Subject: New pull-down kitchen tap

We make stainless steel sinks and want to sell a matching tap with them: a single-lever kitchen mixer with a high swinging spout and a pull-down spray head that switches between stream and spray. We expect to sell 50,000 a year. The ex-works cost should stay near 45 euros, hoses included. All that shows must look like our brushed stainless steel.

It has to fit our sinks as they are. They have one 35 mm tap hole in a deck up to 30 mm thick, on a flat ledge 65 mm across. The cupboard gives 750 mm of clear height below the deck. The hot and cold stop valves have G1/2 male threads, up to 600 mm below the deck.

Under a wall cupboard the tap may stand 450 mm high at most. Large pots need 190 mm clear under the outlet, and the outlet must reach 190 mm from the hole's centre. The spout must swing through at least 180 degrees for double bowls. The head must pull out at least 350 mm to rinse the corners, and when let go it must draw back, dock itself and stay up.

Supply pressure is normally 3 to 5 bar, but everything that holds water must stand 10 bar, with hot water to 70 °C. Flow may not pass 8.3 L/min on either setting over the normal range. Dirty water must not be drawn back through a head left lying in the sink.

People are rough with taps. The spout must take 100 N hung on its end, and the lever and the spray switch 60 N each. In normal use neither should need more than 20 N, and the switch must work with the thumb of the hand that holds the head.

Please tell us plainly where you can't meet something.

# The design

**What the sink and the user ask for**

The spout sets the structure. Its end lies 193 mm from the column's axis, so 100 N there gives 100 × 0.193 = 19.3 N·m, which passes through swivel, column and shank into the deck. The lever sees 60 N at its tip. Water parts see 10 bar at up to 70 °C.

The spray hose sets the layout. It must slide freely from the head, through the spout and down through a 35 mm hole that also carries hot, cold and mixed water.

**Finding room for a sliding hose**

| Choice | Taken | Alternative | Why the alternative loses |
|---|---|---|---|
| Mixing cartridge | 35 mm, lying in a barrel on the column's side | Upright in the column | Cartridge and 10.5 mm hose need 45.5 mm side by side; the 40 mm column has 37 mm inside |
| Water path | Separate tails through a dry column | Column as the water pipe | The hose would need a sliding pressure seal, and every seam would hold 10 bar |
| Body | Square tube with small castings welded in | One casting | A long core, and a cast skin to grind on all four faces; we expect it to cost more |
| Hose return | Hanging weight | Tension spring | A spring pulls least when the head is docked, just where the pull is needed |
| Holding the head | Tapered dock with a wire clip | Taper alone | Only the weight's pull would hold the head up |
| Spray switch | Rocker and sliding spool | Turning collar | Needs a second hand |

The shank is M33 with a 29 mm bore. Three 8 mm tails and the hose pass through it. The tails' lower hexagons stand at least 27 mm below the shank, where the hose has room to move past them.

**A spout that reaches past its own bend**

The gooseneck is 27 mm tube with a 1 mm wall, bent to a 95.5 mm radius. A half-circle would put the outlet 191 mm out, 1 mm over the target. Stopping the bend at 164.5 degrees leans the head outward and brings the reach to 217 mm. The tube's section modulus is 512 mm³, so the hung load gives 19,300 / 512 = 38 MPa.

The spout turns on a spigot with two acetal guide rings 19 mm apart. Each carries about 19.3 / 0.019 = 1.0 kN, or 16 MPa over 21.2 × 3 mm. A thrust washer takes the weight, two O-rings give drag and keep splashes out, and a screw in a groove stops lift-out.

**Lever and mixing**

The bought ceramic cartridge tilts 25 degrees for flow and turns 100 degrees for temperature. The hub's inside is a sphere about the cartridge's pivot, so it clears the collar as it tilts; with the valve shut, only a thin seam shows. The 7.5 mm lever bends at the hub's surface: 60 N × 72 mm / 41.4 mm³ = 104 MPa. Its shoulder is tightened onto the floor of a 3 mm counterbore.

**Getting the head home**

The iron weight is 0.57 kg and pulls with 5.6 N. Hose friction and the head's weight leave an estimated 1.6 to 2.3 N at the dock, while the clip needs about 0.6 to 0.7 N to open. That is why the clip is only 0.7 mm wire and the hose nut a slender 6 degree cone. A loose plastic tube on the weight meets the shank after 400 mm and ends the pull.

**One thumb, two outlets**

Water enters through a check valve, a flow regulator and a hollow spool, and reaches a chamber between two seats. The spool moves 1.7 mm and shuts one seat at each end: the front one leads to the aerator, the rear one to 18 nozzles of 1 mm. Pressed at its end, the rocker gives the thumb about 2 to 1 over the spool (18.5 / 8.7 mm). Seal drag and water pressure hold either setting, so there is no return spring to fight.

**Materials and processes at 50,000 a year**

| Pieces | Material | Process | What it asks of the shape |
|---|---|---|---|
| Column | 304 | Sawn square tube, window milled | One section throughout; its 8.5 mm corners are rolled to order |
| Valve housing, top socket, bottom plug, base plate, hub | 304 | Investment cast; bores and threads machined where needed | Small, compact castings |
| Gooseneck | 304 | Mandrel bent | One radius, straight ends |
| Spigot, lever, collar, spool, hose nut | 304 | Turned | Thread reliefs, lead-in chamfers |
| Shank, mounting nut, cartridge nut | Brass | Turned | Spanner flats on the nuts |
| Head shell, rocker | ABS | Moulded, nickel plated, brushed | Draft; a slide for the shell's window |
| Valve body, nozzle ring, dock insert, sleeve, guide rings, thrust washer | Acetal | Moulded; threads and outer seal grooves turned | Draft, gates off the seals |
| Weight | Cast iron | Sand cast, powder coated | Draft, round edges |
| Wedge; deck gaskets | EPDM | Pressed in a mould; die cut | Tapered wall; one thickness |
| Hose stop | HDPE | Sawn pipe, ends turned | Stock section |
| Clamp washer; dock spring | 304; 301 spring steel | Stamped; bent wire | Flat ring; open U |

Cost decides the head's material. Plated ABS gives the steel look on a tapered, windowed shell straight from the mould.

Cartridge, aerator, check valve, flow regulator, hoses, tails, coupling clip, O-rings and set screws are bought.

**Order of assembly**

1. Weld housing, socket and plug into the column, and spigot to gooseneck; brush.
2. Screw in shank and tails. Fit cartridge, nut, collar and handle.
3. Snap the dock into the spout and put washer and rings on its spigot. Put the sleeve in the socket, push in the spout and fit the keeper screw.
4. Build the head and pass the hose down through spout, column and shank.
5. At the sink, put foot seal, base plate and gasket over the shank and clamp the tap from below with the second gasket, washer and nut. Thread stop, weight and wedge on the hose, plug it in and connect the supplies.

**Check against the brief**

- Height 407 mm, clearance under the outlet's lowest edge 211 mm, reach 217 mm: met.
- Ledge: met; the base is 59 mm across its corners. Hole and deck: met; the shank is 33 mm, with 12 mm of thread left under the nut on a 30 mm deck.
- Cupboard: met; the hose loop hangs 664 mm below the deck, and the G1/2 nuts reach 684 mm.
- Swing: met; nothing stops the spout. Pull-out: met at 400 mm.
- Self-docking: **missed** with a dry, worn hose: we expect the head to return but to need a nudge to click in. With a new hose it is to be tested. The weight must grow until such a hose still leaves clearly more pull at the dock than the clip takes to open; the hose's drag and the clip's force have to be measured first, and pulling out gets heavier.
- 10 bar and 70 °C: to be tested. The thinnest wetted wall in the housing is 1.3 mm, between the inlet seals and the hose's groove.
- Flow: met by the regulator's rating. It compensates for pressure and sits ahead of the switch, so both settings get at most its 7 L/min plus 10% tolerance: 7 × 1.1 = 7.7 L/min. Without it only the aerator, rated 8 L/min at 3 bar, would limit flow, and we estimate 8.5 L/min on spray at 5 bar. The regulator may weaken the spray at 3 bar; that, and the flow at 3 and 5 bar, are to be tested.
- Backflow: a check valve sits in the head's inlet; to be tested.
- 100 N on the spout: the parts above the deck hold by calculation; the welds and the clamp's grip on the deck are to be tested. The tube sees 38 MPa, the spigot's grooves 35 and the shank's thread root 26 before the mounting nut's preload, which has to be added for the torque chosen; the column beside its window sees about 27 without help from the housing. 304 yields near 200 MPa, the guide rings' acetal near 60, the shank's brass above 100.
- 60 N on the lever: 104 MPa in the rod. Alone, the 4.6 mm neck of its M6 stud would see 60 × 75 / 9.56 = 471 MPa, past yield, so the tightened shoulder must carry the bending; its preload has to be worked out, and both rod and stud thickened if that falls short, as a thicker stud alone would leave almost no shoulder. The stud and the cartridge's stops are to be tested. 60 N on the rocker: to be tested, its thin roof first.
- 20 N in use: **missed** at the rocker once its seals run dry. Switching with one thumb: to be tested. We estimate 13 to 19 N at the rocker with greased seals; dry seals, or a press near the pivot, take more than 20 N. The lever's force is the cartridge's and isn't shown: it has to be measured at the lever's tip, and a lighter cartridge chosen if it passes 20 N. The spool's stem and inlet seals must become a low-friction kind that relies on neither grease nor a coating, as both wear away. The rocker's force must then be measured without grease at its two thumb ribs, and the spool must still stay put in either setting with the water off, when only seal drag holds it.
- Brushed steel look: met in steel, in brushed nickel plate and on the pulled-out hose, which is ordered with a steel-coloured braid because a grey one would show. It is **missed** at the outlet's face, the 0.9 mm seam above the head and the dock's 3 mm button in the spout's wall, which are grey plastic. Would you accept the grey plastic in these three places? The look is also missed with the valve open, when the brass cartridge nut shows inside the collar; it must be nickel plated.
- 45 euros: not costed; bought parts, castings, welding and brushing have to be priced before release. Tube column, plated ABS head and bought water parts serve it.

Other trade-offs: the diverter's 3 mm ports and 2 mm slots can catch coarse grit, and the regulator's narrower gap finer grit, so the hose gasket must gain a sieve. The barrel's wall is 1.4 mm over its thread, where it is dry. The hose stop is loose and tilts as it rides past the hose fittings; if it catches there in tests, its end cones must grow longer. At one end of its turn the lever leans back about 73 mm from the hole's centre, so a wall needs to stand further off than that. How far behind the hole is the wall at your sinks?

**What still holds up release**

The model that follows has neither the heavier weight nor the low-friction seals, nor the sieve or the plated nut. All four hold up its release, as do your answers on the grey plastic and the wall.

design.py (build123d, millimetres) builds the pieces and their assembly, and ends with product, the parts list, where each made piece names the folder of its shop programs. Its other words: bodies: what moves as one, the first standing still; joins: how the copies of a body hold; joints: a tree, each at 0 in the pose drawn; holds_by: the pair that keeps a setting, or hand, or load; flexible: thin and springy; stops: copies that meet at the end of a range; loops: pins that close a linkage; couples: gears, screws, belts and cables; cables: drawn only; order: each copy with the way it comes from, and how far; show: about six seconds of the product at work; stands: false if it is held, hung or bolted down; mounted: what a wall, door or bench holds; comes_out: pulls right out; along: threaded on before the wire is fixed; bends: pressed aside as the other moves; yearly: how many are made in a year; spec: the ratings, loads, sizes and flows of such a product. Part 1 of 2:

FILE: design.py
"""Pull-down kitchen mixer faucet: welded stainless body, swivel gooseneck, two-way spray head."""
from math import cos, radians, sin, tan

from build123d import *


# Column and base
COLUMN, COLUMN_R, COLUMN_WALL, COLUMN_TOP = 40, 8.5, 1.5, 177
BASE, BASE_D, BASE_H = 47, 59, 4.5  # a square with its corners eased to a circle
BASE_POCKET, BASE_RECESS, FOOT_SEAL = 0.8, 1.2, 34  # a pocket for the column, a recess for a seal above and below
CAP_LIP = 1  # socket and plug each bear on an end of the tube with a lip, whose weld is polished out
COLUMN_FOOT = BASE_H - BASE_POCKET
TUBE_Z = COLUMN_FOOT + CAP_LIP
COLUMN_L = COLUMN_TOP - CAP_LIP - TUBE_Z
WINDOW_H, WINDOW_W, WINDOW_FLOOR = 44.3, 40.5, 12  # milled to suit the housing, which rests on its floor and is welded in flush
WELD_GAP, TUBE_GAP, CAST_R = 0.2, 0.15, 0.6  # in the window and in raw tube; cast corners

# Mounting set, for a 35 mm hole in a deck up to 35 mm thick
SHANK_D, SHANK_PITCH, SHANK_BORE, SHANK_L = 33, 1.5, 29, 76
PLUG_H, PLUG_MOUTH, PLUG_SEAT, PLUG_RELIEF, PLUG_CLEAR, PLUG_FUNNEL = 23, 6, 18, 2.65, 33.4, (35, 3.5)
GASKET_D, GASKET_HOLE, GASKET_T, WASHER_D, WASHER_T, SHANK_HOLE = 43, 36, 1.5, 50, 2, 33.6
NUT_AF, NUT_H, DECK_T = 41, 8, 25

# Barrel and handle; lengths run from the column's axis
BARREL_Z, BARREL_END, BLEND = 112, 63, 1.5
BARREL_D = COLUMN - 0.2  # lets the blend run out on the column's corners
SEAM, BARREL_EDGE, HUB_FACE, EDGE = 1.5, 0.7, 79, 0.3
LEVER_D, LEVER_L, LEVER_X = 7.5, 75, 71.5
LEVER_SEAT, LEVER_THREAD, STUD_L, STUD_RELIEF = 16.9, 6, 7, (4.6, 1.5)  # the lever's foot is sunk in the hub and ends in an M6 stud
GRUB_D, GRUB_L, GRUB_CUP, GRUB_Z, GRUB_SINK = 5, 12, 2.5, 22, 3.5  # a set screw in the back of the hub bears square on the post

# Ceramic mixer cartridge, 35 mm, and its seat
CARTRIDGE_D, CARTRIDGE_SHOULDER, CARTRIDGE_NECK, CARTRIDGE_TOP = 35, 24, 26, 35
POST, POST_PIVOT, POST_TOP, TILT, SWING = 8, 30, 57, 25, 100
PORTS = [(8.75 * cos(radians(a)), 8.75 * sin(radians(a))) for a in (90, 210, 330)]  # mixed, hot, cold
FEET, FOOT_D, FOOT_L = [(-11.2, 6.5), (11.2, 6.5)], 4, 3
SEAT, SEAT_BORE, PORT_D, FOOT_HOLE, FOOT_DEPTH = 20, 35.3, 6, 4.4, 3.5
PIVOT = SEAT + POST_PIVOT
BARREL_THREAD, BARREL_THREAD_L, FINE = 37, 16.5, 1  # M37 x 1
CLAMP_L, CLAMP_SKIRT, CLAMP_BORE = 12, 4, 26.4
HEX_AF, HEX_L, HEX_D, HEX_BORE = 27, 5, 30.4, 24  # the cartridge nut's hexagon stands out of the barrel
COLLAR_BORE, COLLAR_DOME, COLLAR_THREAD_L, RELIEF, KEY_SLOT = 31, 3.5, 6, 2, (5, 2)
DOME_R, HOLLOW_R = 23.3, 23.8  # the collar and the hub's hollow are spheres about the post's pivot
HUB_BOSS, HUB_BOSS_Z, SOCKET_MOUTH, POST_SOCKET = 13, 17, 14, 8.2

# Hose ports, M10 x 1 with an O-ring: (across, face below the barrel's axis, toward the handle)
HOSE_PORTS = [(0, 20.5, 8.5), (-8.5, 10, -1.5), (8.5, 10, -1.5)]  # mixed, hot, cold
HOSE_THREAD, HOSE_TIP, GLAND_D, GLAND_L, GLAND_MOUTH, PORT_TAP, PORT_DRILL = 10, 7.6, 10.4, 2.6, 11.1, 9.2, 14
BOSS_R, BLOCK_TOP, HOSE_WAY = 7, 10.5, 12
RAMP_W, RAMP_FOOT, RAMP_TOP, RAMP_R = 16, 5, 19, 8  # a funnel leads the spray hose from the column's axis into its way

# Hoses and the weight that draws the head back
HOSE_D, HOSE_BORE, FERRULE_D, FERRULE_L = 10.5, 5.5, 11.5, 18
G12_D, G12_PITCH = 20.96, 1.814  # ISO 228 G1/2 supply nuts
PIPE_D, TAIL_L, TAIL_AF, OUTLET_L, OUTLET_AF, TAIL_HEX_L = 8, 200, 13, 230, 14, 16  # rigid tails, whose hexagons stand well below the shank, so that the spray hose slides past
NIPPLE_L, COUPLING_L, CLIP_Z, CLIP_T, CLIP_D, CLIP_GAP = 6, 6, -3, 1.5, 9, 8.4  # the spray hose plugs into the outlet tail
SUPPLY_L, SUPPLY_NUT, HOSE_SPLAY, SPLAY_L = 555, 13, 50, 80
PULL, HANG_X, STOP_D, STOP_WALL, STOP_L = 400, -15.5, 18, 2, 143  # a tube on the weight meets the shank, which keeps the iron off the hoses
STOP_NOSE, STOP_NOSE_L = 15, 3  # a cone at each end of that tube rides over the ferrules and hexagons
WEIGHT_D, WEIGHT_EYE, WEIGHT_L, WEDGE_L, WEDGE_ANGLE = 62, 16, 30, 22, 7.5

# Gooseneck and swivel
SPOUT_D, SPOUT_R, SPOUT_BEND, SPOUT_BEND_Z, SPOUT_TIP = 27, 95.5, 164.5, 298, 22
SPOUT_WALL = 1
SWIVEL, TWIST = 15, 28
SOCKET_L, SOCKET_D, SOCKET_BORE, SOCKET_PLATE, SOCKET_FLOOR, SOCKET_HOLE, THRUST_T = 30.5, 29, 24, 3.5, 28.8, 20.5, 1.5
GATE_FLAT = 0.5  # on the thrust washer's rim, it keeps the gate's vestige off the socket
SPIGOT_L, SPIGOT_D, SPIGOT_BORE, SPIGOT_COLLAR, SPIGOT_PILOT, SPIGOT_GROOVE = 27, 23.4, 17, 1.5, 5, 21.2
GUIDE_Z, SWIVEL_SEAL_Z, KEEPER_Z = (-4.5, -23.5), (-8.7, -12.6), -18  # groove middles
GUIDE_W, SWIVEL_SEAL_W, GUIDE_H = 3.2, 2.65, 3
KEEPER_D, KEEPER_L, KEEPER_DOG = 4, 8, (2.5, 2)  # screwed in until it touches, then backed off a quarter turn
SLEEVE_D, SLEEVE_BORE, SLEEVE_L, SLEEVE_LIP = 23, 13.8, 35, 1.2  # trapped under the spigot, it keeps the hose off the steel
SPOUT_FOOT = COLUMN_TOP + SPIGOT_COLLAR

# Dock; heights run from the spout's end
DOCK_FLANGE = 0.9
DOCK_L, DOCK_GUIDE, DOCK_PLAY, DOCK_WALL = 24, 11.5, 0.25, 1.2
TAB_Z, TAB_W, TAB_SLIT, TAB_HOLE, TAB_BUTTON, TAB_BARB = 21.5, 4.5, 2.5, 3.5, 3, 0.7
TAB_TURN = 30  # from the inside of the bend, so that the drill for the tab's hole passes the rising leg
CLICK_Z, CLICK_WIRE, CLICK_D, CLICK_BOW, CLICK_LEG, CLICK_SLOT = 7.7, 0.7, 17.4, 2.5, 8, 1  # a light wire clip holds the head
UNION_D, UNION_L, UNION_ANGLE, UNION_NOSE, UNION_BORE, UNION_THREAD = 20, 20, 6, 6, 12, 15  # tapered hose nut, M15 x 1
UNION_AF, UNION_FLATS = 17, 6.5
UNION_SEAL_D, UNION_SEAL_T, HOSE_FLANGE_T = 13.6, 2, 1.5  # the hose's flange and its gasket

# Spray head; heights run from the outlet, x toward the rocker
HEAD_L, HEAD_D = 89, 30.5
NOZZLES, NOZZLE_R, NOZZLE_D, NUB_D, NUB_H = 18, 11, 1, 2.8, 0.8
ROCKER_L, ROCKER_W, ROCKER_FACE, ROCKER_CROWN, ROCKER_GAP = 37, 13, 6.5, 0.8, (0.7, 0.6)
ROCKER_X, ROCKER_Z, ROCK, ROCKER_BARS = 8.7, 51, 11, (13, -9)
ROCKER_WALL, ROCKER_ROOF, ROCKER_RIM, LEG_Z, LEG_T, LEG_GAP = 1.3, 1.5, 1.5, -8, 3.2, 7  # the thin roof lets the eyes spread
LEG_ROOT_R = 3  # where a leg leaves its cheek
TRUNNION_D, TRUNNION_L, EYE_GAP, EYE_BARB = 2.4, 11, 9, 0.3
OVERTRAVEL = (0.8, 1.2)  # of the rocker's ends, on stream and on spray: the fork's play, and 0.4 more to seat the spool
SHELL_MOUTH, SHELL_MOUTH_L, SHELL_THREAD, SHELL_THREAD_END = 27.8, 3.6, 27, 10.5  # M27 x 1
SHELL_BORE, SHELL_CAP, SHELL_KEY = (26, 23.2), 2, 15.6
AERATOR_D, AERATOR_L, AERATOR_CORE, AERATOR_Z = 16.5, 9, 15.1, -0.6  # hidden aerator, M16.5 x 1
RING_FLOOR, RING_TOP, RING_SHOULDER, RING_SEAL, CHANNEL = 2, 9, 11, 25.5, (19.7, 23.2)
NECK_SEAL, NECK_SEAL_Z, CHAMBER_D, THROAT_D = 13, 13, 15.4, 9.9
CORD, SEAL_W = 1.5, 2  # O-rings in the head and their grooves
STROKE = 2 * ROCKER_X * tan(radians(ROCK / 2))
FRONT_SEAT, LAND_D, LAND_L = 13.8, 13, 4.4
POPPET_D, POPPET_CORD, LIP_D, POPPET_LIP = 7, 2, 9.6, 0.3  # each poppet ring is stretched into a groove two thirds of its cord deep
LAND_Z = FRONT_SEAT + (LAND_D - THROAT_D) / 2 + STROKE  # on stream
REAR_SEAT = LAND_Z + LAND_L + (LAND_D - THROAT_D) / 2
STEM_BORE, STEM_D, STEM_GROOVE, STEM_SEAL_Z = 9.05, 8.6, 6.5, 32
TIP_BORE, STEM_TIP, TIP_GROOVE, TIP_CORD, TIP_SEAL_Z, STEM_TOP = 8, 7.75, 6, 1.2, 51.3, 53.5  # this ring passes the fork's windows untouched
SPOOL_BORE, SPOOL_PORT, SPOOL_WAIST, FORK_W, FORK_WINDOW = 4.5, 3, 29, 3.8, 8
BELL_D, TUBE_D, TUBE_ROOT, THRUST_D, SPRAY_PORT = 19.2, 13, 14.6, 21.5, (8, 2, 25)
FLANGE_D, FLANGE_SEAL, FLANGE_Z = 25, 23, 28.5
INLET_TOP, CHECK_D, CHECK_L, CHECK_GROOVE = 99, 10, 10.5, 7.5  # DN10 check valve insert with its O-ring
REGULATOR_L, REGULATOR_BORE = 4, 4  # the flow regulator lies under the check valve, which holds it down

CUT, UP = Mode.SUBTRACT, (Align.CENTER, Align.CENTER, Align.MIN)


def disc(d, z0, z1, mode=Mode.ADD):
    with Locations((0, 0, z0)):
        Cylinder(d / 2, z1 - z0, align=UP, mode=mode)


def spin(outline, mode=Mode.ADD):
    """Revolves an outline of (diameter, z) about Z; a third number rounds that corner."""
    with BuildSketch(Plane.XZ) as section:
        Polygon(*[(d / 2, z) for d, z, *_ in outline], align=None)
        for d, z, r in [corner for corner in outline if len(corner) == 3]:
            fillet(section.vertices().sort_by_distance((d / 2, z))[0], r)
    revolve(section.sketch, Axis.Z, mode=mode)


def groove(d, z, width, outer=50):
    spin([(d, z - width / 2), (outer, z - width / 2), (outer, z + width / 2), (d, z + width / 2)], CUT)


def drilled(d, depth):
    """A blind hole down from z = 0, with the drill's point."""
    return Solid.make_cylinder(d / 2, depth, -Plane.XY) + Solid.make_cone(d / 2, 0, 0.3 * d, (-Plane.XY).offset(depth))


def make_washer(d, hole, t):
    with BuildPart() as washer:
        disc(d, 0, t)
        Hole(hole / 2)
    return washer.part


# ---- Body

def make_column():
    with BuildPart() as column:
        with BuildSketch():
            RectangleRounded(COLUMN, COLUMN, COLUMN_R)
            offset(amount=-COLUMN_WALL, mode=CUT)
        extrude(amount=COLUMN_L)
        with BuildSketch(Plane.YZ.offset(WINDOW_FLOOR)):
            with Locations((0, BARREL_Z - TUBE_Z)):
                SlotOverall(WINDOW_H, WINDOW_W, rotation=90)
        extrude(amount=COLUMN, mode=CUT)
        with BuildSketch(Plane.XZ):  # for the keeper screw
            with Locations((0, COLUMN_TOP + KEEPER_Z - TUBE_Z)):
                Circle((KEEPER_D + 0.5) / 2)
        extrude(amount=-COLUMN, mode=CUT)
    return column.part


def make_hose_way():
    """The groove in which the spray hose slides past the port block, and the funnel above it."""
    with BuildPart() as room:
        spin([(0, -WINDOW_H), (2 * BOSS_R, -WINDOW_H), (2 * BOSS_R, RAMP_FOOT, RAMP_R), (2 * (HOSE_WAY + BOSS_R), RAMP_TOP), (0, RAMP_TOP)])
    return Pos(0, 0, -HOSE_WAY) * Rot(90, 0, 0) * room.part


def make_housing_blank():
    """Barrel, blend and port block: z runs toward the handle, y downward."""
    (_, mixed_face, mixed_z), _, (supply_x, supply_face, supply_z) = HOSE_PORTS
    with BuildPart() as blank:
        with BuildSketch(Plane.XZ):
            RectangleRounded(COLUMN, COLUMN, COLUMN_R)
        extrude(amount=WINDOW_H, both=True)
        disc(BARREL_D, WINDOW_FLOOR, BARREL_END)
        fillet(blank.edges(Select.NEW), BLEND)
        chamfer(blank.edges().sort_by(Axis.Z)[-1], BARREL_EDGE)
        with BuildSketch(Plane.XY.offset(WINDOW_FLOOR)):
            SlotOverall(WINDOW_H - 2 * WELD_GAP, WINDOW_W - 2 * WELD_GAP, rotation=90)
        extrude(amount=BARREL_END, mode=Mode.INTERSECT)
        with BuildSketch(Plane.XZ.offset(-mixed_face), Plane.XZ.offset(WINDOW_H + BLOCK_TOP + 2)):  # leaves a lip as thick as the tube
            RectangleRounded(COLUMN - 2 * COLUMN_WALL, COLUMN - 2 * COLUMN_WALL, COLUMN_R - COLUMN_WALL)
        extrude(amount=-WINDOW_H, mode=CUT)
        with BuildSketch(Plane.XZ.offset(-supply_face)):
            with Locations((0, supply_z - BOSS_R)):
                Rectangle(2 * (supply_x + BOSS_R), WINDOW_FLOOR - supply_z + BOSS_R, align=(Align.CENTER, Align.MIN))
        extrude(amount=supply_face + BLOCK_TOP)
        back = blank.edges().filter_by_position(Axis.Z, WINDOW_FLOOR - EDGE, WINDOW_FLOOR + EDGE)
        fillet(back.filter_by(GeomType.LINE).filter_by(lambda edge: edge.is_interior), CAST_R)
        with BuildSketch(Plane.XZ.offset(-supply_face)):
            with Locations((0, mixed_z)):
                Circle(BOSS_R)
                Rectangle(2 * BOSS_R, BOSS_R, align=(Align.CENTER, Align.MIN))
        extrude(amount=supply_face - mixed_face)
        with BuildSketch(Plane.XY.offset(supply_z - BOSS_R)):
            with Locations((0, -RAMP_TOP)):
                RectangleRounded(RAMP_W, RAMP_TOP, 2, align=(Align.CENTER, Align.MIN))
        extrude(amount=COLUMN / 2 - COLUMN_WALL - supply_z + BOSS_R)
        add(make_hose_way(), mode=CUT)
    return blank.part


def make_valve_housing():
    with BuildPart() as housing:
        add(make_housing_blank())
        disc(SEAT_BORE, SEAT, BARREL_END, CUT)
        run_out = BARREL_END - BARREL_THREAD_L - RELIEF
        spin([(0, run_out - 1), (SEAT_BORE, run_out - 1), (BARREL_THREAD - FINE, run_out), (BARREL_THREAD - FINE, BARREL_END), (0, BARREL_END)], CUT)
        disc(BARREL_THREAD, BARREL_END - BARREL_THREAD_L, BARREL_END, CUT)
        with Locations(*[(x, y, SEAT) for x, y in FEET]):
            Hole(FOOT_HOLE / 2, FOOT_DEPTH)
        for (x, y), (across, face, z) in zip(PORTS, HOSE_PORTS):
            add(Pos(x, y, SEAT) * drilled(PORT_D, SEAT - z), mode=CUT)
            with Locations(Plane((across, face, z), z_dir=(0, 1, 0))):
                add(drilled(HOSE_THREAD - FINE, PORT_DRILL), mode=CUT)
                CounterBoreHole(HOSE_THREAD / 2, GLAND_D / 2, GLAND_L, PORT_TAP)
                CounterSinkHole(GLAND_D / 2, GLAND_MOUTH / 2, GLAND_L, 90)
    return housing.part


def make_cap(z0, z1):
    """What fills the column's inside."""
    size = COLUMN - 2 * (COLUMN_WALL + TUBE_GAP)
    with BuildPart() as cap:
        with BuildSketch(Plane.XY.offset(z0)):
            RectangleRounded(size, size, COLUMN_R - COLUMN_WALL)
        extrude(amount=z1 - z0)
    return cap.part


def make_lip(z0, z1):
    """What covers the column's end."""
    with BuildPart() as lip:
        with BuildSketch(Plane.XY.offset(z0)):
            RectangleRounded(COLUMN, COLUMN, COLUMN_R)
        extrude(amount=z1 - z0)
    return lip.part


def make_socket_blank():
    with BuildPart() as blank:
        add(make_cap(-SOCKET_PLATE, 0))
        with BuildSketch():
            Circle(SOCKET_D / 2)
            Rectangle(2 * KEEPER_D + 1, COLUMN / 2 - COLUMN_WALL - TUBE_GAP, align=(Align.CENTER, Align.MIN))
        extrude(amount=-SOCKET_L)
        fillet([e for e in blank.edges() if e.is_interior], 0.8)
        add(make_lip(-CAP_LIP, 0))
    return blank.part


SOCKET_INSIDE = [(SPOUT_D + 0.3, 0), (SPOUT_D + 0.3, -THRUST_T), (SOCKET_BORE + 1.1, -THRUST_T),
                 (SOCKET_BORE, -THRUST_T - 1.5), (SOCKET_BORE, -SOCKET_FLOOR), (SOCKET_HOLE, -SOCKET_FLOOR), (SOCKET_HOLE, -SOCKET_L)]


def make_top_socket():
    with BuildPart() as socket:
        add(make_socket_blank())
        spin([(0, 0), *SOCKET_INSIDE, (0, -SOCKET_L)], CUT)
        with Locations(Plane((0, COLUMN / 2, KEEPER_Z), z_dir=(0, 1, 0))):
            Hole(KEEPER_D / 2, COLUMN / 2)
    return socket.part


def make_plug_blank():
    with BuildPart() as blank:
        add([make_cap(0, PLUG_H), make_lip(0, CAP_LIP)])
        mouth, depth = PLUG_FUNNEL  # leads the spray hose into the shank
        spin([(0, 0), (SHANK_BORE, 0), (SHANK_BORE, PLUG_H - depth, 2), (mouth, PLUG_H), (0, PLUG_H)], CUT)
    return blank.part


def make_bottom_plug():
    with BuildPart() as plug:
        add(make_plug_blank())
        disc(SHANK_D, 0, PLUG_SEAT, CUT)
        disc(PLUG_CLEAR, 0, PLUG_MOUTH, CUT)
        disc(PLUG_CLEAR, PLUG_SEAT - PLUG_RELIEF, PLUG_SEAT, CUT)
    return plug.part


def make_base_plate():
    with BuildPart() as base:
        with BuildSketch():
            Rectangle(BASE, BASE)
            Circle(BASE_D / 2, mode=Mode.INTERSECT)
        extrude(amount=BASE_H)
        chamfer(base.edges().group_by(Axis.Z)[-1], EDGE)
        with BuildSketch(Plane.XY.offset(BASE_H)):
            RectangleRounded(COLUMN + 0.6, COLUMN + 0.6, COLUMN_R + 0.3)
        extrude(amount=-BASE_POCKET, mode=CUT)
        disc(FOOT_SEAL + 2 * CORD + 0.4, BASE_H - BASE_POCKET - BASE_RECESS, BASE_H, CUT)
        disc(GASKET_D + 0.6, 0, BASE_RECESS, CUT)
        Hole(SHANK_HOLE / 2)
    return base.part


# ---- Mounting set

def make_shank():
    with BuildPart() as shank:
        disc(SHANK_D, -SHANK_L, 0)
        chamfer(shank.edges().filter_by(GeomType.CIRCLE), 1)
        Hole(SHANK_BORE / 2)
        chamfer(shank.edges().sort_by_distance((SHANK_BORE / 2, 0, -SHANK_L))[0], 0.6)  # the spray hose slides over it
    return shank.part


def make_deck_gasket():
    return make_washer(GASKET_D, GASKET_HOLE, GASKET_T)


def make_clamp_washer():
    return make_washer(WASHER_D, SHANK_HOLE, WASHER_T)


def make_mounting_nut():
    with BuildPart() as nut:
        with BuildSketch():
            RegularPolygon(NUT_AF / 2, 6, major_radius=False)
        extrude(amount=NUT_H)
        spin([(0, 0), (NUT_AF, 0), (NUT_AF + 7, 2), (NUT_AF + 7, NUT_H - 2), (NUT_AF, NUT_H), (0, NUT_H)], Mode.INTERSECT)
        Hole(SHANK_D / 2)
    return nut.part


# ---- Handle

HEX_TOP = BARREL_END + COLLAR_DOME - SEAT - CARTRIDGE_SHOULDER
CLAMP_OUTSIDE = [(CARTRIDGE_D - 1, 0), (CARTRIDGE_D, 0.5), (CARTRIDGE_D, CLAMP_SKIRT - 1), (BARREL_THREAD, CLAMP_SKIRT),
                 (BARREL_THREAD, CLAMP_L - 0.7), (BARREL_THREAD - 1.4, CLAMP_L), (HEX_D, CLAMP_L), (HEX_D, HEX_TOP)]
CLAMP_INSIDE = [(CLAMP_BORE, 0), (CLAMP_BORE, CLAMP_L - 0.5), (HEX_BORE, CLAMP_L + 1), (HEX_BORE, HEX_TOP)]


def make_cartridge_nut():
    with BuildPart() as nut:
        spin([*CLAMP_OUTSIDE, *CLAMP_INSIDE[::-1]])
        with BuildSketch(Plane.XY.offset(HEX_TOP)):
            Circle(HEX_D)
            RegularPolygon(HEX_AF / 2, 6, major_radius=False, mode=CUT)
        extrude(amount=-HEX_L, mode=CUT)
    return nut.part

def make_trim_collar():
    with BuildPart() as collar:
        with Locations((0, 0, PIVOT - BARREL_END)):
            Sphere(DOME_R)
        disc(BARREL_D - 1.5, 0, COLLAR_DOME, Mode.INTERSECT)
        spin([(0, 0), (BARREL_THREAD, 0), (BARREL_THREAD, 0.7 - COLLAR_THREAD_L),
              (BARREL_THREAD - 1.4, -COLLAR_THREAD_L), (0, -COLLAR_THREAD_L)])
        groove(BARREL_THREAD - 1.6, -RELIEF / 2, RELIEF)
        Hole(COLLAR_BORE / 2)
        with Locations((0, 0, COLLAR_DOME)):  # two notches for a hook spanner
            Box(BARREL_D, KEY_SLOT[0], 2 * KEY_SLOT[1], mode=CUT)
    return collar.part


ON_POST = Plane.XY.rotated((TILT / 2, 0, 0))  # z runs along the post of the shut valve

def make_hub_blank():
    """About the post's pivot; the lever points to -y, the back of the tap to -x."""
    floor, r = POST_TOP - POST_PIVOT - 1, GRUB_D / 2 + 1.7
    with BuildPart() as hub:
        disc(BARREL_D, BARREL_END + SEAM - PIVOT, HUB_FACE - PIVOT)
        chamfer(hub.edges().filter_by(GeomType.CIRCLE), EDGE)
        Sphere(HOLLOW_R, mode=CUT)
        with BuildSketch(ON_POST.offset(SOCKET_MOUTH)):  # bosses for the post, the lever and the set screw
            RectangleRounded(HUB_BOSS, HUB_BOSS, 3)
        extrude(amount=floor - SOCKET_MOUTH)
        with BuildSketch(Plane.XY.offset(HUB_BOSS_Z)):
            with Locations((0, -BARREL_D / 4 - POST)):
                Rectangle(2 * LEVER_THREAD - 1, BARREL_D / 2 + POST)
            Circle(BARREL_D / 2 - 2, mode=Mode.INTERSECT)
        extrude(amount=floor - HUB_BOSS_Z - 1, dir=ON_POST.z_dir)
        with BuildSketch(Plane(ON_POST.location * Rot(0, -90, 0))):
            with Locations((GRUB_Z, 0)):
                Circle(r)
                Rectangle(floor - GRUB_Z, 2 * r, align=(Align.MIN, Align.CENTER))
        extrude(amount=BARREL_D / 2 - 3)
        with BuildSketch(ON_POST):
            RectangleRounded(POST_SOCKET, POST_SOCKET, CAST_R)
        extrude(amount=POST_TOP - POST_PIVOT, mode=CUT)
    return hub.part


GRUB = ON_POST.location * Pos(0, 0, GRUB_Z) * Rot(0, -90, 0)  # z runs out from the post's axis


def make_handle_hub():
    with BuildPart() as hub:
        add(make_hub_blank())
        with Locations(Plane((0, -BARREL_D / 2, LEVER_X - PIVOT), z_dir=(0, -1, 0))):
            CounterBoreHole(LEVER_THREAD / 2, (LEVER_D + 0.1) / 2, BARREL_D / 2 - LEVER_SEAT, BARREL_D / 2 - POST / 2)
        with Locations(GRUB * Pos(0, 0, BARREL_D / 2)):
            CounterBoreHole(GRUB_D / 2, (GRUB_D + 0.2) / 2, GRUB_SINK, BARREL_D / 2)
    return hub.part


def make_lever():
    root, width = STUD_RELIEF
    with BuildPart() as lever:
        disc(LEVER_D, -LEVER_L, 0)
        disc(LEVER_THREAD, 0, STUD_L)
        chamfer([lever.edges().sort_by(Axis.Z)[k] for k in (0, -1)], 0.5)
        groove(root, width / 2, width)
    return lever.part


# ---- Spout

SPOUT_END = Pos(0, -SPOUT_R, SPOUT_BEND_Z - SPOUT_FOOT) * Rot(SPOUT_BEND, 0, 0) * Pos(0, SPOUT_R, SPOUT_TIP)
DOCK = SPOUT_END * Rot(0, 180, 90)  # z runs into the spout, x to the outside of the bend
INSERT = DOCK * Rot(0, 0, TAB_TURN)  # the dock's tab lies on -x


def make_gooseneck():
    with BuildPart() as spout:
        with BuildLine(Plane.YZ):
            rise = Line((0, 0), (0, SPOUT_BEND_Z - SPOUT_FOOT))
            bend = JernArc(rise @ 1, rise % 1, SPOUT_R, SPOUT_BEND)
            Line(bend @ 1, bend @ 1 + (bend % 1) * SPOUT_TIP)
        with BuildSketch():
            Circle(SPOUT_D / 2)
            Circle(SPOUT_D / 2 - SPOUT_WALL, mode=CUT)
        sweep()
        with Locations(INSERT * Pos(-SPOUT_D / 2, 0, TAB_Z) * Rot(0, -90, 0)):  # for the dock's tab
            Hole(TAB_HOLE / 2, 3)
    return spout.part


SPIGOT_TOP, PILOT_D = SPIGOT_COLLAR + SPIGOT_PILOT, SPOUT_D - 2 * (SPOUT_WALL + TUBE_GAP)
SPIGOT_OUTSIDE = [(SPIGOT_D - 1, -SPIGOT_L), (SPIGOT_D, 0.5 - SPIGOT_L), (SPIGOT_D, 0), (SPOUT_D, 0),
                  (SPOUT_D, SPIGOT_COLLAR), (PILOT_D, SPIGOT_COLLAR), (PILOT_D, SPIGOT_TOP)]
SPIGOT_INSIDE = [(SPIGOT_BORE + 3, SPIGOT_TOP), (SPIGOT_BORE, SPIGOT_TOP - 1.5), (SPIGOT_BORE, 0.5 - SPIGOT_L), (SPIGOT_BORE + 1, -SPIGOT_L)]
SPIGOT_GROOVES = [*[(z, GUIDE_W) for z in (*GUIDE_Z, KEEPER_Z)], *[(z, SWIVEL_SEAL_W) for z in SWIVEL_SEAL_Z]]


def make_spigot():
    with BuildPart() as spigot:
        spin([*SPIGOT_OUTSIDE, *SPIGOT_INSIDE])
        for z, width in SPIGOT_GROOVES:
            groove(SPIGOT_GROOVE, z, width)
    return spigot.part


def make_thrust_washer():
    with BuildPart() as washer:
        add(make_washer(SPOUT_D, SOCKET_BORE, THRUST_T))
        split(bisect_by=Plane.YZ.offset(SPOUT_D / 2 - GATE_FLAT), keep=Keep.BOTTOM)
    return washer.part


def make_guide_ring():
    with BuildPart() as ring:
        add(make_washer(SOCKET_BORE - 0.2, SPIGOT_GROOVE, GUIDE_H))
        Box(SOCKET_BORE, 1.5, GUIDE_H, align=(Align.MIN, Align.CENTER, Align.MIN), mode=CUT)
    return ring.part


def make_hose_sleeve():
    fit = SPIGOT_BORE - 0.2
    with BuildPart() as sleeve:
        spin([(SLEEVE_BORE + 3.5, 0), (SLEEVE_D, 0), (SLEEVE_D, SLEEVE_LIP), (fit, SLEEVE_LIP, 0.4), (fit - 0.65, SLEEVE_L),
              (SLEEVE_BORE, SLEEVE_L), (SLEEVE_BORE + 0.65, 1.8, 2)])
    return sleeve.part


SPOUT_BORE = SPOUT_D - 2 * SPOUT_WALL
DOCK_D = SPOUT_BORE - 2 * TUBE_GAP
DOCK_NECK = DOCK_D - 0.5
DOCK_MOUTH = DOCK_NECK - 2 * DOCK_WALL


def taper(z):
    """The diameter of the hose nut's cone, z above its rim."""
    return UNION_D - 2 * z * tan(radians(UNION_ANGLE))


DOCK_INSIDE = [(UNION_D + 1.8, -DOCK_FLANGE), (taper(1) + DOCK_PLAY, 1 - DOCK_FLANGE, 1.5),
               (taper(DOCK_GUIDE - 1.5 + DOCK_FLANGE) + DOCK_PLAY, DOCK_GUIDE - 1.5), (DOCK_MOUTH - 0.3, DOCK_GUIDE), (DOCK_MOUTH, DOCK_L)]


def make_tab_slits():
    with BuildPart() as slits:
        with BuildSketch(Plane.XY.offset(DOCK_L)):
            with Locations(*[(-DOCK_D / 2, side * (TAB_W + TAB_SLIT) / 2) for side in (-1, 1)]):
                Rectangle(8, TAB_SLIT)
        extrude(amount=DOCK_GUIDE - DOCK_L, taper=1)
    return slits.part


def make_dock_insert():
    with BuildPart() as dock:
        spin([*DOCK_INSIDE, (DOCK_NECK, DOCK_L), (DOCK_NECK, DOCK_GUIDE - 0.5), (DOCK_D, DOCK_GUIDE - 2), (DOCK_D, 0),
              (SPOUT_D - EDGE, 0), (SPOUT_D - EDGE, -DOCK_FLANGE)])
        add(make_tab_slits(), mode=CUT)
        with BuildSketch(Plane.YZ.offset(-DOCK_MOUTH / 2)):
            with Locations((0, TAB_Z)):
                Circle(TAB_BUTTON / 2)
        extrude(amount=DOCK_MOUTH / 2 - SPOUT_BORE / 2 - TAB_BARB)
        with Locations(Pos(-SPOUT_BORE / 2 - TAB_BARB, 0, TAB_Z) * Rot(0, 30, 0)):  # the tab's lead-in
            Box(2, TAB_W, TAB_BUTTON + 0.6, align=(Align.MAX, Align.CENTER, Align.CENTER), mode=CUT)
        with BuildSketch(Plane.XY.offset(CLICK_Z)):  # the clip's groove breaks into the bore on two sides
            Circle(SPOUT_D / 2)
            SlotCenterToCenter(2 * CLICK_BOW, CLICK_D - 0.2, mode=CUT)
            with GridLocations(0, CLICK_D + 3, 1, 2):
                Rectangle(SPOUT_D, 6)
        extrude(amount=CLICK_SLOT / 2, both=True, mode=CUT)
    return dock.part


def make_dock_spring():
    r = (CLICK_D + CLICK_WIRE) / 2
    with BuildPart() as spring:
        with BuildLine():
            leg = Line((CLICK_LEG - CLICK_BOW, r), (-CLICK_BOW, r))
            bow = JernArc(leg @ 1, leg % 1, r, 180)
            Line(bow @ 1, (CLICK_LEG - CLICK_BOW, -r))
        with BuildSketch(leg ^ 0):
            Circle(CLICK_WIRE / 2)
        sweep()
    return spring.part


# ---- Spray head

CAP_Z = HEAD_L - SHELL_CAP
SHELL_INSIDE = [(0, 0), (SHELL_MOUTH + 0.7, 0), (SHELL_MOUTH + 0.06, 0.9), (SHELL_MOUTH, SHELL_MOUTH_L),
                (SHELL_BORE[0] + 0.13, SHELL_MOUTH_L), (SHELL_BORE[0], SHELL_THREAD_END), (SHELL_BORE[1], CAP_Z), (0, CAP_Z)]


def make_shell_blank():
    with BuildPart() as shell:
        Cone(HEAD_D / 2, SPOUT_D / 2, HEAD_L, align=UP)
        chamfer(shell.edges().filter_by(GeomType.CIRCLE), EDGE)
        spin(SHELL_INSIDE, CUT)
        with BuildSketch(Plane.XY.offset(CAP_Z)):  # the square keys the valve body
            RectangleRounded(SHELL_KEY, SHELL_KEY, 3, rotation=45)
        extrude(amount=SHELL_CAP, mode=CUT)
        add(make_rocker_window(), mode=CUT)
    return shell.part


def make_rocker_window():
    with BuildPart() as window:
        with BuildSketch(Plane.YZ.offset(ROCKER_X - 1)):
            with Locations((0, ROCKER_Z)):
                RectangleRounded(ROCKER_W + 2 * ROCKER_GAP[1], ROCKER_L + 2 * ROCKER_GAP[0], 1.2)
        extrude(amount=HEAD_D, taper=-0.6)
    return window.part


def make_head_shell():
    with BuildPart() as shell:
        add(make_shell_blank())
        disc(SHELL_THREAD, 0, SHELL_THREAD_END, CUT)
    return shell.part


def make_rocker():
    """About its pivot, half way through its swing."""
    half, inside, end, tip = ROCKER_W / 2, ROCKER_W / 2 - ROCKER_WALL, ROCKER_L / 2 - 2, TRUNNION_L / 2
    crown = (half ** 2 + ROCKER_CROWN ** 2) / (2 * ROCKER_CROWN)
    rim, axis = Plane.YZ.offset(ROCKER_RIM), ROCKER_FACE + ROCKER_CROWN - crown
    with BuildPart() as hollow:
        with BuildSketch(rim):
            Rectangle(2 * inside, ROCKER_L - 2 * ROCKER_WALL)
        extrude(amount=ROCKER_W, taper=1)
        with Locations((axis, 0, 0)):
            Cylinder(crown - ROCKER_ROOF, ROCKER_L, mode=Mode.INTERSECT)
    with BuildPart() as cheek:  # stiffens the rocker, and carries the pivot's eye and the leg
        with BuildSketch(rim):
            with Locations((inside, 0)):
                Rectangle(ROCKER_WALL, ROCKER_L, align=(Align.MIN, Align.CENTER))
        extrude(amount=-ROCKER_X, taper=0.6)
        with BuildSketch(Plane.XZ) as outline:
            root = (-3.6, LEG_Z + 3.2)
            Polygon((ROCKER_RIM, end), (-4, 2.5), root, (1 - ROCKER_X, LEG_Z + 1), (1 - ROCKER_X, LEG_Z - 1), (-4, LEG_Z - 3.2),
                    (ROCKER_RIM, -end), align=None)
            fillet(outline.vertices().sort_by_distance(root)[0], LEG_ROOT_R)
        extrude(amount=-ROCKER_W, mode=Mode.INTERSECT)
        with BuildSketch(Plane.YZ.offset(ROCKER_FACE - 0.5)):
            with Locations((LEG_GAP / 2 - 0.15, LEG_Z)):
                Rectangle(half - LEG_GAP / 2 + 0.05, LEG_T + 0.2, align=(Align.MIN, Align.CENTER))
        extrude(amount=-ROCKER_FACE - ROCKER_X, taper=0.6)
        with BuildSketch(Plane.YZ.offset(ROCKER_FACE - 0.5)):
            with Locations((EYE_GAP / 2 - 0.05, 0)):
                Rectangle(half - EYE_GAP / 2 - 0.05, 2 * TRUNNION_D + 1, align=(Align.MIN, Align.CENTER))
        extrude(amount=-ROCKER_FACE - TRUNNION_D, taper=0.6)
        with BuildSketch():  # the ramp on which the eye snaps over its trunnion
            Polygon((0, 0), (0, tip - EYE_BARB), (-2.5, tip - EYE_BARB), (-3.9, tip + 0.05), (-5, tip + 0.08), (-5, 0), align=None)
        extrude(amount=TRUNNION_D / 2 + 0.05, both=True, mode=CUT)
    with BuildPart() as rocker:
        with BuildSketch(rim):
            RectangleRounded(ROCKER_W, ROCKER_L, 0.8)
        extrude(amount=ROCKER_W, taper=1)
        with Locations((axis, 0, 0)):
            Cylinder(crown, ROCKER_L, mode=Mode.INTERSECT)
        add(hollow.part, mode=CUT)
        add([cheek.part, cheek.part.mirror(Plane.XZ)])
        Cylinder(TRUNNION_D / 2 + 0.1, 2 * ROCKER_W, rotation=(90, 0, 0), mode=CUT)
        with Locations(*[(axis, 0, z) for z in ROCKER_BARS]):  # the thumb feels these two ribs
            Torus(crown - 0.2, 0.4, major_angle=24, rotation=(0, 0, -12), align=None)
    return rocker.part


FORK_Z = ROCKER_Z + LEG_Z / cos(radians(ROCK / 2)) + STROKE / 2
WINDOW_TOP, CHECK_Z = FORK_Z - STROKE / 2 + FORK_WINDOW / 2, INLET_TOP - CHECK_L
REGULATOR_Z = CHECK_Z - REGULATOR_L
BODY_BORE = [(CHAMBER_D + 0.8, RING_SHOULDER), (CHAMBER_D + 0.08, RING_SHOULDER + 0.8),
             (CHAMBER_D - 0.1, REAR_SEAT - (CHAMBER_D - 0.1 - THROAT_D) / 2), (THROAT_D, REAR_SEAT),
             (THROAT_D - 0.1, FLANGE_Z - 2), (STEM_BORE + 0.06, FLANGE_Z - 0.5), (STEM_BORE - 0.28, WINDOW_TOP + 0.3),
             (TIP_BORE + 0.04, WINDOW_TOP + 1.7), (TIP_BORE - 0.07, STEM_TOP + 1), (TIP_BORE + 0.55, REGULATOR_Z),
             (CHECK_D, REGULATOR_Z), (CHECK_D, INLET_TOP - 1), (CHECK_D + 0.7, INLET_TOP)]


def make_valve_body():
    port_w, port_h, port_z = SPRAY_PORT
    top, lip, key, root = FLANGE_Z + SEAL_W / 2, FLANGE_Z - SEAL_W / 2, SHELL_KEY - 0.3, UNION_THREAD - 1.3
    low, high = [ROCKER_X + ROCKER_RIM - ROCKER_L / 2 * sin(radians(ROCK / 2)) - gap for gap in OVERTRAVEL]
    with BuildPart() as body:
        spin([(0, RING_SHOULDER), (BELL_D, RING_SHOULDER), (BELL_D, REAR_SEAT - 0.5), (TUBE_D + 2, REAR_SEAT + 1, 0.5), (TUBE_D + 2, lip - 1.1, 0.5),
              (FLANGE_D, lip - 0.9), (FLANGE_D, lip), (FLANGE_SEAL, lip), (FLANGE_SEAL, top), (FLANGE_D, top), (FLANGE_D, top + 0.9),
              (TUBE_D, top + 1.2, 1), (TUBE_D, ROCKER_Z + ROCKER_L / 2), (TUBE_ROOT, CAP_Z - 2, 1.5),
              (THRUST_D, CAP_Z - 1.2), (THRUST_D, CAP_Z), (UNION_THREAD, CAP_Z),
              (UNION_THREAD, HEAD_L), (root, HEAD_L, 0.5), (root, HEAD_L + RELIEF, 0.5), (UNION_THREAD, HEAD_L + RELIEF + 0.7),
              (UNION_THREAD, INLET_TOP - 0.7), (UNION_THREAD - 1.4, INLET_TOP), (0, INLET_TOP)])
        with BuildSketch(Plane.XY.offset(CAP_Z)):
            RectangleRounded(key, key, 3, rotation=45)
        extrude(amount=SHELL_CAP)
        with BuildSketch(Plane.XZ):  # a spine behind the fork's windows; in front, the rib that takes a hard press on the rocker
            Polygon((-10, top), (low, top), (high, ROCKER_Z + ROCKER_L / 2 + 1), (5, CAP_Z - 10), (-5, CAP_Z - 10), (-10, ROCKER_Z), align=None)
        extrude(amount=1, both=True)
        with BuildSketch(Plane.XZ):  # the rocker's post
            with Locations((ROCKER_X / 2, ROCKER_Z)):
                SlotCenterToCenter(ROCKER_X, TRUNNION_D + 0.8)
        extrude(amount=EYE_GAP / 2 - 0.15, both=True, taper=0.6)
        with Locations((ROCKER_X, 0, ROCKER_Z)):
            Cylinder(TRUNNION_D / 2, TRUNNION_L, rotation=(90, 0, 0))
        spin([(0, RING_SHOULDER), *BODY_BORE, (0, INLET_TOP)], CUT)
        with BuildSketch(Plane.XZ):  # spray port
            with Locations((0, port_z)):
                SlotOverall(port_w, port_h)
        extrude(amount=BELL_D, both=True, taper=-0.6, mode=CUT)
        with BuildSketch(Plane.XZ.offset(LEG_GAP / 2 - 0.3)):  # the fork's windows
            with Locations((2, FORK_Z - STROKE / 2)):
                RectangleRounded(12, FORK_WINDOW, 1)
        window = extrude(amount=TUBE_D, taper=-1, mode=CUT)
        mirror(window, Plane.XZ, mode=CUT)
    return body.part


LAND_TOP, LIP_L, LIP_RAMP = LAND_Z + LAND_L, POPPET_CORD + POPPET_LIP, (LIP_D - STEM_GROOVE) / 2
SPOOL_TIP, FORK_COLLAR = LAND_Z - LIP_L - 0.8, FORK_Z + FORK_W / 2 + 1.2
POPPET_Z = (LAND_Z - POPPET_CORD / 2, LAND_TOP + POPPET_CORD / 2)
SPOOL_OUTSIDE = [(STEM_TIP - 1, STEM_TOP), (STEM_TIP, STEM_TOP - 0.5), (STEM_TIP, FORK_COLLAR), (STEM_D, FORK_COLLAR), (STEM_D, SPOOL_WAIST + 1),
                 (STEM_GROOVE, SPOOL_WAIST - 0.1), (STEM_GROOVE, LAND_TOP + LIP_L + LIP_RAMP), (LIP_D, LAND_TOP + LIP_L), (LIP_D, LAND_TOP),
                 (LAND_D, LAND_TOP), (LAND_D, LAND_Z), (LIP_D, LAND_Z), (LIP_D, LAND_Z - LIP_L), (LIP_D - 1.6, SPOOL_TIP)]
SPOOL_GROOVES = [(TIP_GROOVE, TIP_SEAL_Z, 1.5), (STEM_GROOVE, FORK_Z, FORK_W), (STEM_GROOVE, STEM_SEAL_Z, SEAL_W),
                 *[(POPPET_D, z, POPPET_CORD) for z in POPPET_Z[::-1]]]
SPOOL_PORT_Z = LAND_Z + LAND_L / 2


def make_spool():
    """Its upper end is the smaller, so the water seats it on stream and resists the thumb little on spray."""
    with BuildPart() as spool:
        spin([(0, STEM_TOP), *SPOOL_OUTSIDE, (0, SPOOL_TIP)])
        for root, z, width in SPOOL_GROOVES:
            groove(root, z, width)
        add(Pos(0, 0, STEM_TOP) * drilled(SPOOL_BORE, STEM_TOP - SPOOL_PORT_Z + 0.5), mode=CUT)
        with Locations((0, 0, SPOOL_PORT_Z)):
            Cylinder(SPOOL_PORT / 2, LAND_D + 1, rotation=(90, 0, 0), mode=CUT)
            Cylinder(SPOOL_PORT / 2, LAND_D + 1, rotation=(0, 90, 0), mode=CUT)
    return spool.part


NECK_D, NECK_TOP = CHAMBER_D - 0.15, FRONT_SEAT + (LAND_D - THROAT_D) / 2 + 0.2
AERATOR_SEAT, AERATOR_TAP = AERATOR_Z + AERATOR_L + 1.3, 6
RING_SEAL_Z = SHELL_MOUTH_L - SEAL_W / 2 - 0.2


def make_ring_blank():
    inner, outer = CHANNEL
    with BuildPart() as ring:
        spin([(AERATOR_D - FINE + 0.05, 0), (SHELL_MOUTH - 0.2, 0), (SHELL_MOUTH - 0.2, RING_SEAL_Z), (SHELL_THREAD + 0.05, RING_SEAL_Z),
              (SHELL_THREAD - 0.08, RING_TOP - 0.7), (SHELL_THREAD - 1.4, RING_TOP), (outer + 0.15, RING_TOP), (outer, RING_FLOOR, 0.6),
              (inner, RING_FLOOR, 0.6), (inner - 0.2, RING_SHOULDER), (NECK_D + 0.05, RING_SHOULDER), (NECK_D - 0.05, NECK_TOP),
              (LAND_D + 0.4, NECK_TOP), (THROAT_D, FRONT_SEAT), (THROAT_D + 0.1, AERATOR_SEAT), (AERATOR_D - FINE - 0.15, AERATOR_SEAT, 0.5)])
        with PolarLocations(NOZZLE_R, NOZZLES):  # a toothed key turns the ring by these nubs
            with Locations((0, 0, -NUB_H)):
                Cone(NUB_D / 2 - 0.2, NUB_D / 2, NUB_H, align=UP)
            Hole(NOZZLE_D / 2)
    return ring.part


def make_nozzle_ring():
    with BuildPart() as ring:
        add(make_ring_blank())
        groove(RING_SEAL, RING_SEAL_Z, SEAL_W)
        groove(NECK_SEAL, NECK_SEAL_Z, SEAL_W, CHANNEL[0])
        disc(AERATOR_D, 0, AERATOR_TAP, CUT)
    return ring.part

UNION_FLANGE = INLET_TOP - HEAD_L + 0.8 * UNION_SEAL_T
UNION_SHOULDER = UNION_FLANGE + HOSE_FLANGE_T
UNION_TAP, CATCH_Z = UNION_SHOULDER - 1.6, CLICK_Z + DOCK_FLANGE
UNION_OUTSIDE = [(UNION_D, 0), (taper(CATCH_Z - 1.3), CATCH_Z - 1.3), (CLICK_D, CATCH_Z - 0.5), (CLICK_D, CATCH_Z + 0.2),
                 (taper(CATCH_Z + 0.5), CATCH_Z + 0.5), (taper(UNION_L - UNION_NOSE), UNION_L - UNION_NOSE), (UNION_BORE + 1.6, UNION_L)]

def make_hose_nut():
    """Its slender cone parts the clip under the weight's pull. Its rim is tightened onto the head, and braces the threaded neck."""
    with BuildPart() as nut:
        spin([(UNION_BORE, 0), *UNION_OUTSIDE, (UNION_BORE, UNION_L)])
        disc(UNION_THREAD - FINE, 0, UNION_SHOULDER, CUT)
        disc(UNION_THREAD, 0, UNION_TAP, CUT)
        with GridLocations(UNION_AF + UNION_D, 0, 2, 1):  # spanner flats
            Box(UNION_D, UNION_D, 2 * UNION_FLATS, mode=CUT)
    return nut.part


# ---- Hose weight

WEDGE_TAPER = tan(radians(WEDGE_ANGLE))


def make_weight():
    mouth = WEIGHT_EYE / 2 + WEDGE_TAPER * WEIGHT_L / 2
    with BuildPart() as weight:
        with BuildSketch(Plane.XZ) as section:
            Polygon((WEIGHT_EYE / 2, 0), (mouth, WEIGHT_L / 2), (WEIGHT_D / 2 - 1, WEIGHT_L / 2), (WEIGHT_D / 2, 0), align=None)
            mirror(about=Plane.XZ)
            fillet([v for v in section.vertices() if abs(v.Y) > 1], 3)
        revolve()
    return weight.part


def make_weight_wedge():
    """Pushed up into the weight's eye, it closes on the hose; the weight bears down on it."""
    tip = WEIGHT_EYE + 0.5
    with BuildPart() as wedge:
        spin([(HOSE_D, 0), (tip, 0), (tip + 2 * WEDGE_TAPER * WEDGE_L, -WEDGE_L), (HOSE_D, -WEDGE_L)])
    return wedge.part


def make_hose_stop():
    bore = STOP_D - 2 * STOP_WALL
    with BuildPart() as stop:
        spin([(bore, 0), (STOP_NOSE, 0), (STOP_D, STOP_NOSE_L), (STOP_D, STOP_L - STOP_NOSE_L), (STOP_NOSE, STOP_L), (bore, STOP_L)])
    return stop.part


# ---- Bought parts

def make_o_ring(bore, cord=CORD):
    with BuildPart() as ring:
        Torus((bore + cord) / 2, cord / 2)
    return ring.part


def make_set_screw(d, length, tip, dog=0):
    with BuildPart() as screw:
        spin([(0, 0), (d, 0), (d, dog + (d - tip) / 2 - length), (tip, dog - length), (0, dog - length)])
        disc(tip, -length, 0)
        with BuildSketch():
            RegularPolygon(d / 4, 6, major_radius=False)
        extrude(amount=-d / 2, mode=CUT)
    return screw.part


def make_cartridge_body():
    with BuildPart() as body:
        disc(CARTRIDGE_D, 0, CARTRIDGE_SHOULDER)
        disc(CARTRIDGE_NECK, 0, CARTRIDGE_TOP)
        disc(CARTRIDGE_NECK - 3.6, CARTRIDGE_TOP - 9, CARTRIDGE_TOP, CUT)
        with Locations(*PORTS):
            disc(7, 0, 4, CUT)
            disc(10, 0, 1.95, CUT)  # the seals stand 0.8 out of these until they are pressed
        with Locations(*FEET):
            disc(FOOT_D, -FOOT_L, 0)
    return body.part


def make_cartridge_carrier():
    with BuildPart() as carrier:
        disc(CARTRIDGE_NECK - 3.8, CARTRIDGE_TOP - 8.9, CARTRIDGE_TOP - 0.3)
        with Locations((0, 0, POST_PIVOT)):
            Box(POST + 0.2, POST + 3, 20, mode=CUT)
            Cylinder(1.55, CARTRIDGE_NECK - 6, rotation=(0, 90, 0), mode=CUT)
    return carrier.part


def make_cartridge_post():
    with BuildPart() as post:
        with BuildSketch(Plane.XY.offset(POST_PIVOT - 2.5)):
            RectangleRounded(POST, POST, 0.8)
        extrude(amount=POST_TOP - POST_PIVOT + 2.5)
        chamfer(post.edges().group_by(Axis.Z)[-1], 0.7)
        with Locations((0, 0, POST_PIVOT)):
            Cylinder(1.5, CARTRIDGE_NECK - 6.4, rotation=(0, 90, 0))
    return post.part


def make_aerator():
    with BuildPart() as aerator:
        disc(AERATOR_D, 0, 5)
        chamfer(aerator.edges().filter_by(GeomType.CIRCLE), 0.4)
        disc(AERATOR_CORE, 0, AERATOR_L)
        with BuildSketch():  # the honeycomb
            with Locations(*[p for p in HexLocations(1.15, 15, 15).local_locations if p.position.length < AERATOR_D / 2 - 3.6]):
                RegularPolygon(0.85, 6, major_radius=False)
        extrude(amount=3, mode=CUT)
        with PolarLocations(AERATOR_D / 2 - 0.8, 8):  # the notches for its key
            Box(2.4, 2, 3, mode=CUT)
        disc(AERATOR_CORE - 4, AERATOR_L - 1, AERATOR_L, CUT)
        with PolarLocations(AERATOR_CORE / 4, 12):  # the inlet sieve
            disc(1.2, AERATOR_L - 2.5, AERATOR_L, CUT)
    return aerator.part


def make_aerator_seal():
    with BuildPart() as seal:
        add(Pos(0, 0, AERATOR_L) * make_washer(AERATOR_CORE, AERATOR_CORE - 3.6, 1.6))
        fillet(seal.edges().filter_by(GeomType.CIRCLE), 0.5)
    return seal.part


def make_check_valve():
    with BuildPart() as valve:
        disc(CHECK_D - 0.1, 0, CHECK_L)
        groove(CHECK_GROOVE, CHECK_L / 2, SEAL_W)
        Hole(3)
    return valve.part


def make_male_end(length):
    """M10 x 1 and the seat of its O-ring, on a collar of that length."""
    with BuildPart() as end:
        disc(FERRULE_D, -length, 0)
        disc(8, 0, GLAND_L)
        disc(HOSE_THREAD, GLAND_L, HOSE_TIP)
    return end.part


def make_pipe(length, af):
    with BuildPart() as pipe:
        with BuildSketch(Plane.XY.offset(-length)):
            RegularPolygon(af / 2, 6, major_radius=False, rotation=30)
            Circle((af + 1) / 2, mode=Mode.INTERSECT)
        extrude(amount=TAIL_HEX_L)
        disc(PIPE_D, -length, 0)
        add(make_male_end(4))
        Hole(HOSE_BORE / 2)
    return pipe.part


def make_tail():
    with BuildPart() as tail:
        add(make_pipe(TAIL_L, TAIL_AF))
        disc(HOSE_THREAD, -TAIL_L, PORT_TAP - TAIL_L, CUT)
        disc(GLAND_D, -TAIL_L, GLAND_L - TAIL_L, CUT)
    return tail.part


def make_outlet_tail():
    """It ends in the socket of a quick coupling, slotted for the clip."""
    mouth, shoulder = -OUTLET_L, COUPLING_L - OUTLET_L
    with BuildPart() as tail:
        add(make_pipe(OUTLET_L, OUTLET_AF))
        spin([(0, mouth), (FERRULE_D + 0.2, mouth), (FERRULE_D + 0.2, shoulder), (GLAND_MOUTH, shoulder), (GLAND_D, shoulder + 1),
              (GLAND_D, shoulder + NIPPLE_L + 0.5), (0, shoulder + NIPPLE_L + 0.5)], CUT)
        with Locations((0, 0, shoulder + CLIP_Z)), GridLocations(0, CLIP_GAP + OUTLET_AF, 1, 2):
            Box(2 * OUTLET_AF, OUTLET_AF, CLIP_T + 0.1, mode=CUT)
    return tail.part


def make_hose_end():
    """The plug of the quick coupling; it passes spout, column and shank."""
    with BuildPart() as end:
        disc(FERRULE_D, -FERRULE_L, 0)
        disc(GLAND_D - 0.2, 0, NIPPLE_L)
        chamfer(end.edges().sort_by(Axis.Z)[-1], 1)
        groove(8, NIPPLE_L / 2, SEAL_W)
        groove(CLIP_D, CLIP_Z, CLIP_T + 0.1)
        Hole(HOSE_BORE / 2)
    return end.part


def make_coupling_clip():
    with BuildPart() as clip:
        with BuildSketch():
            with Locations((2, 0)):
                RectangleRounded(OUTLET_AF + 2, OUTLET_AF - 1, 1)
            with Locations((OUTLET_AF / 2 + 0.2, 0)):
                Rectangle(2 * OUTLET_AF, CLIP_GAP, align=(Align.MAX, Align.CENTER), mode=CUT)
            Circle(CLIP_D / 2, mode=CUT)
        extrude(amount=CLIP_T / 2, both=True)
    return clip.part


SUPPLY_END = -SUPPLY_L - FERRULE_L - SUPPLY_NUT
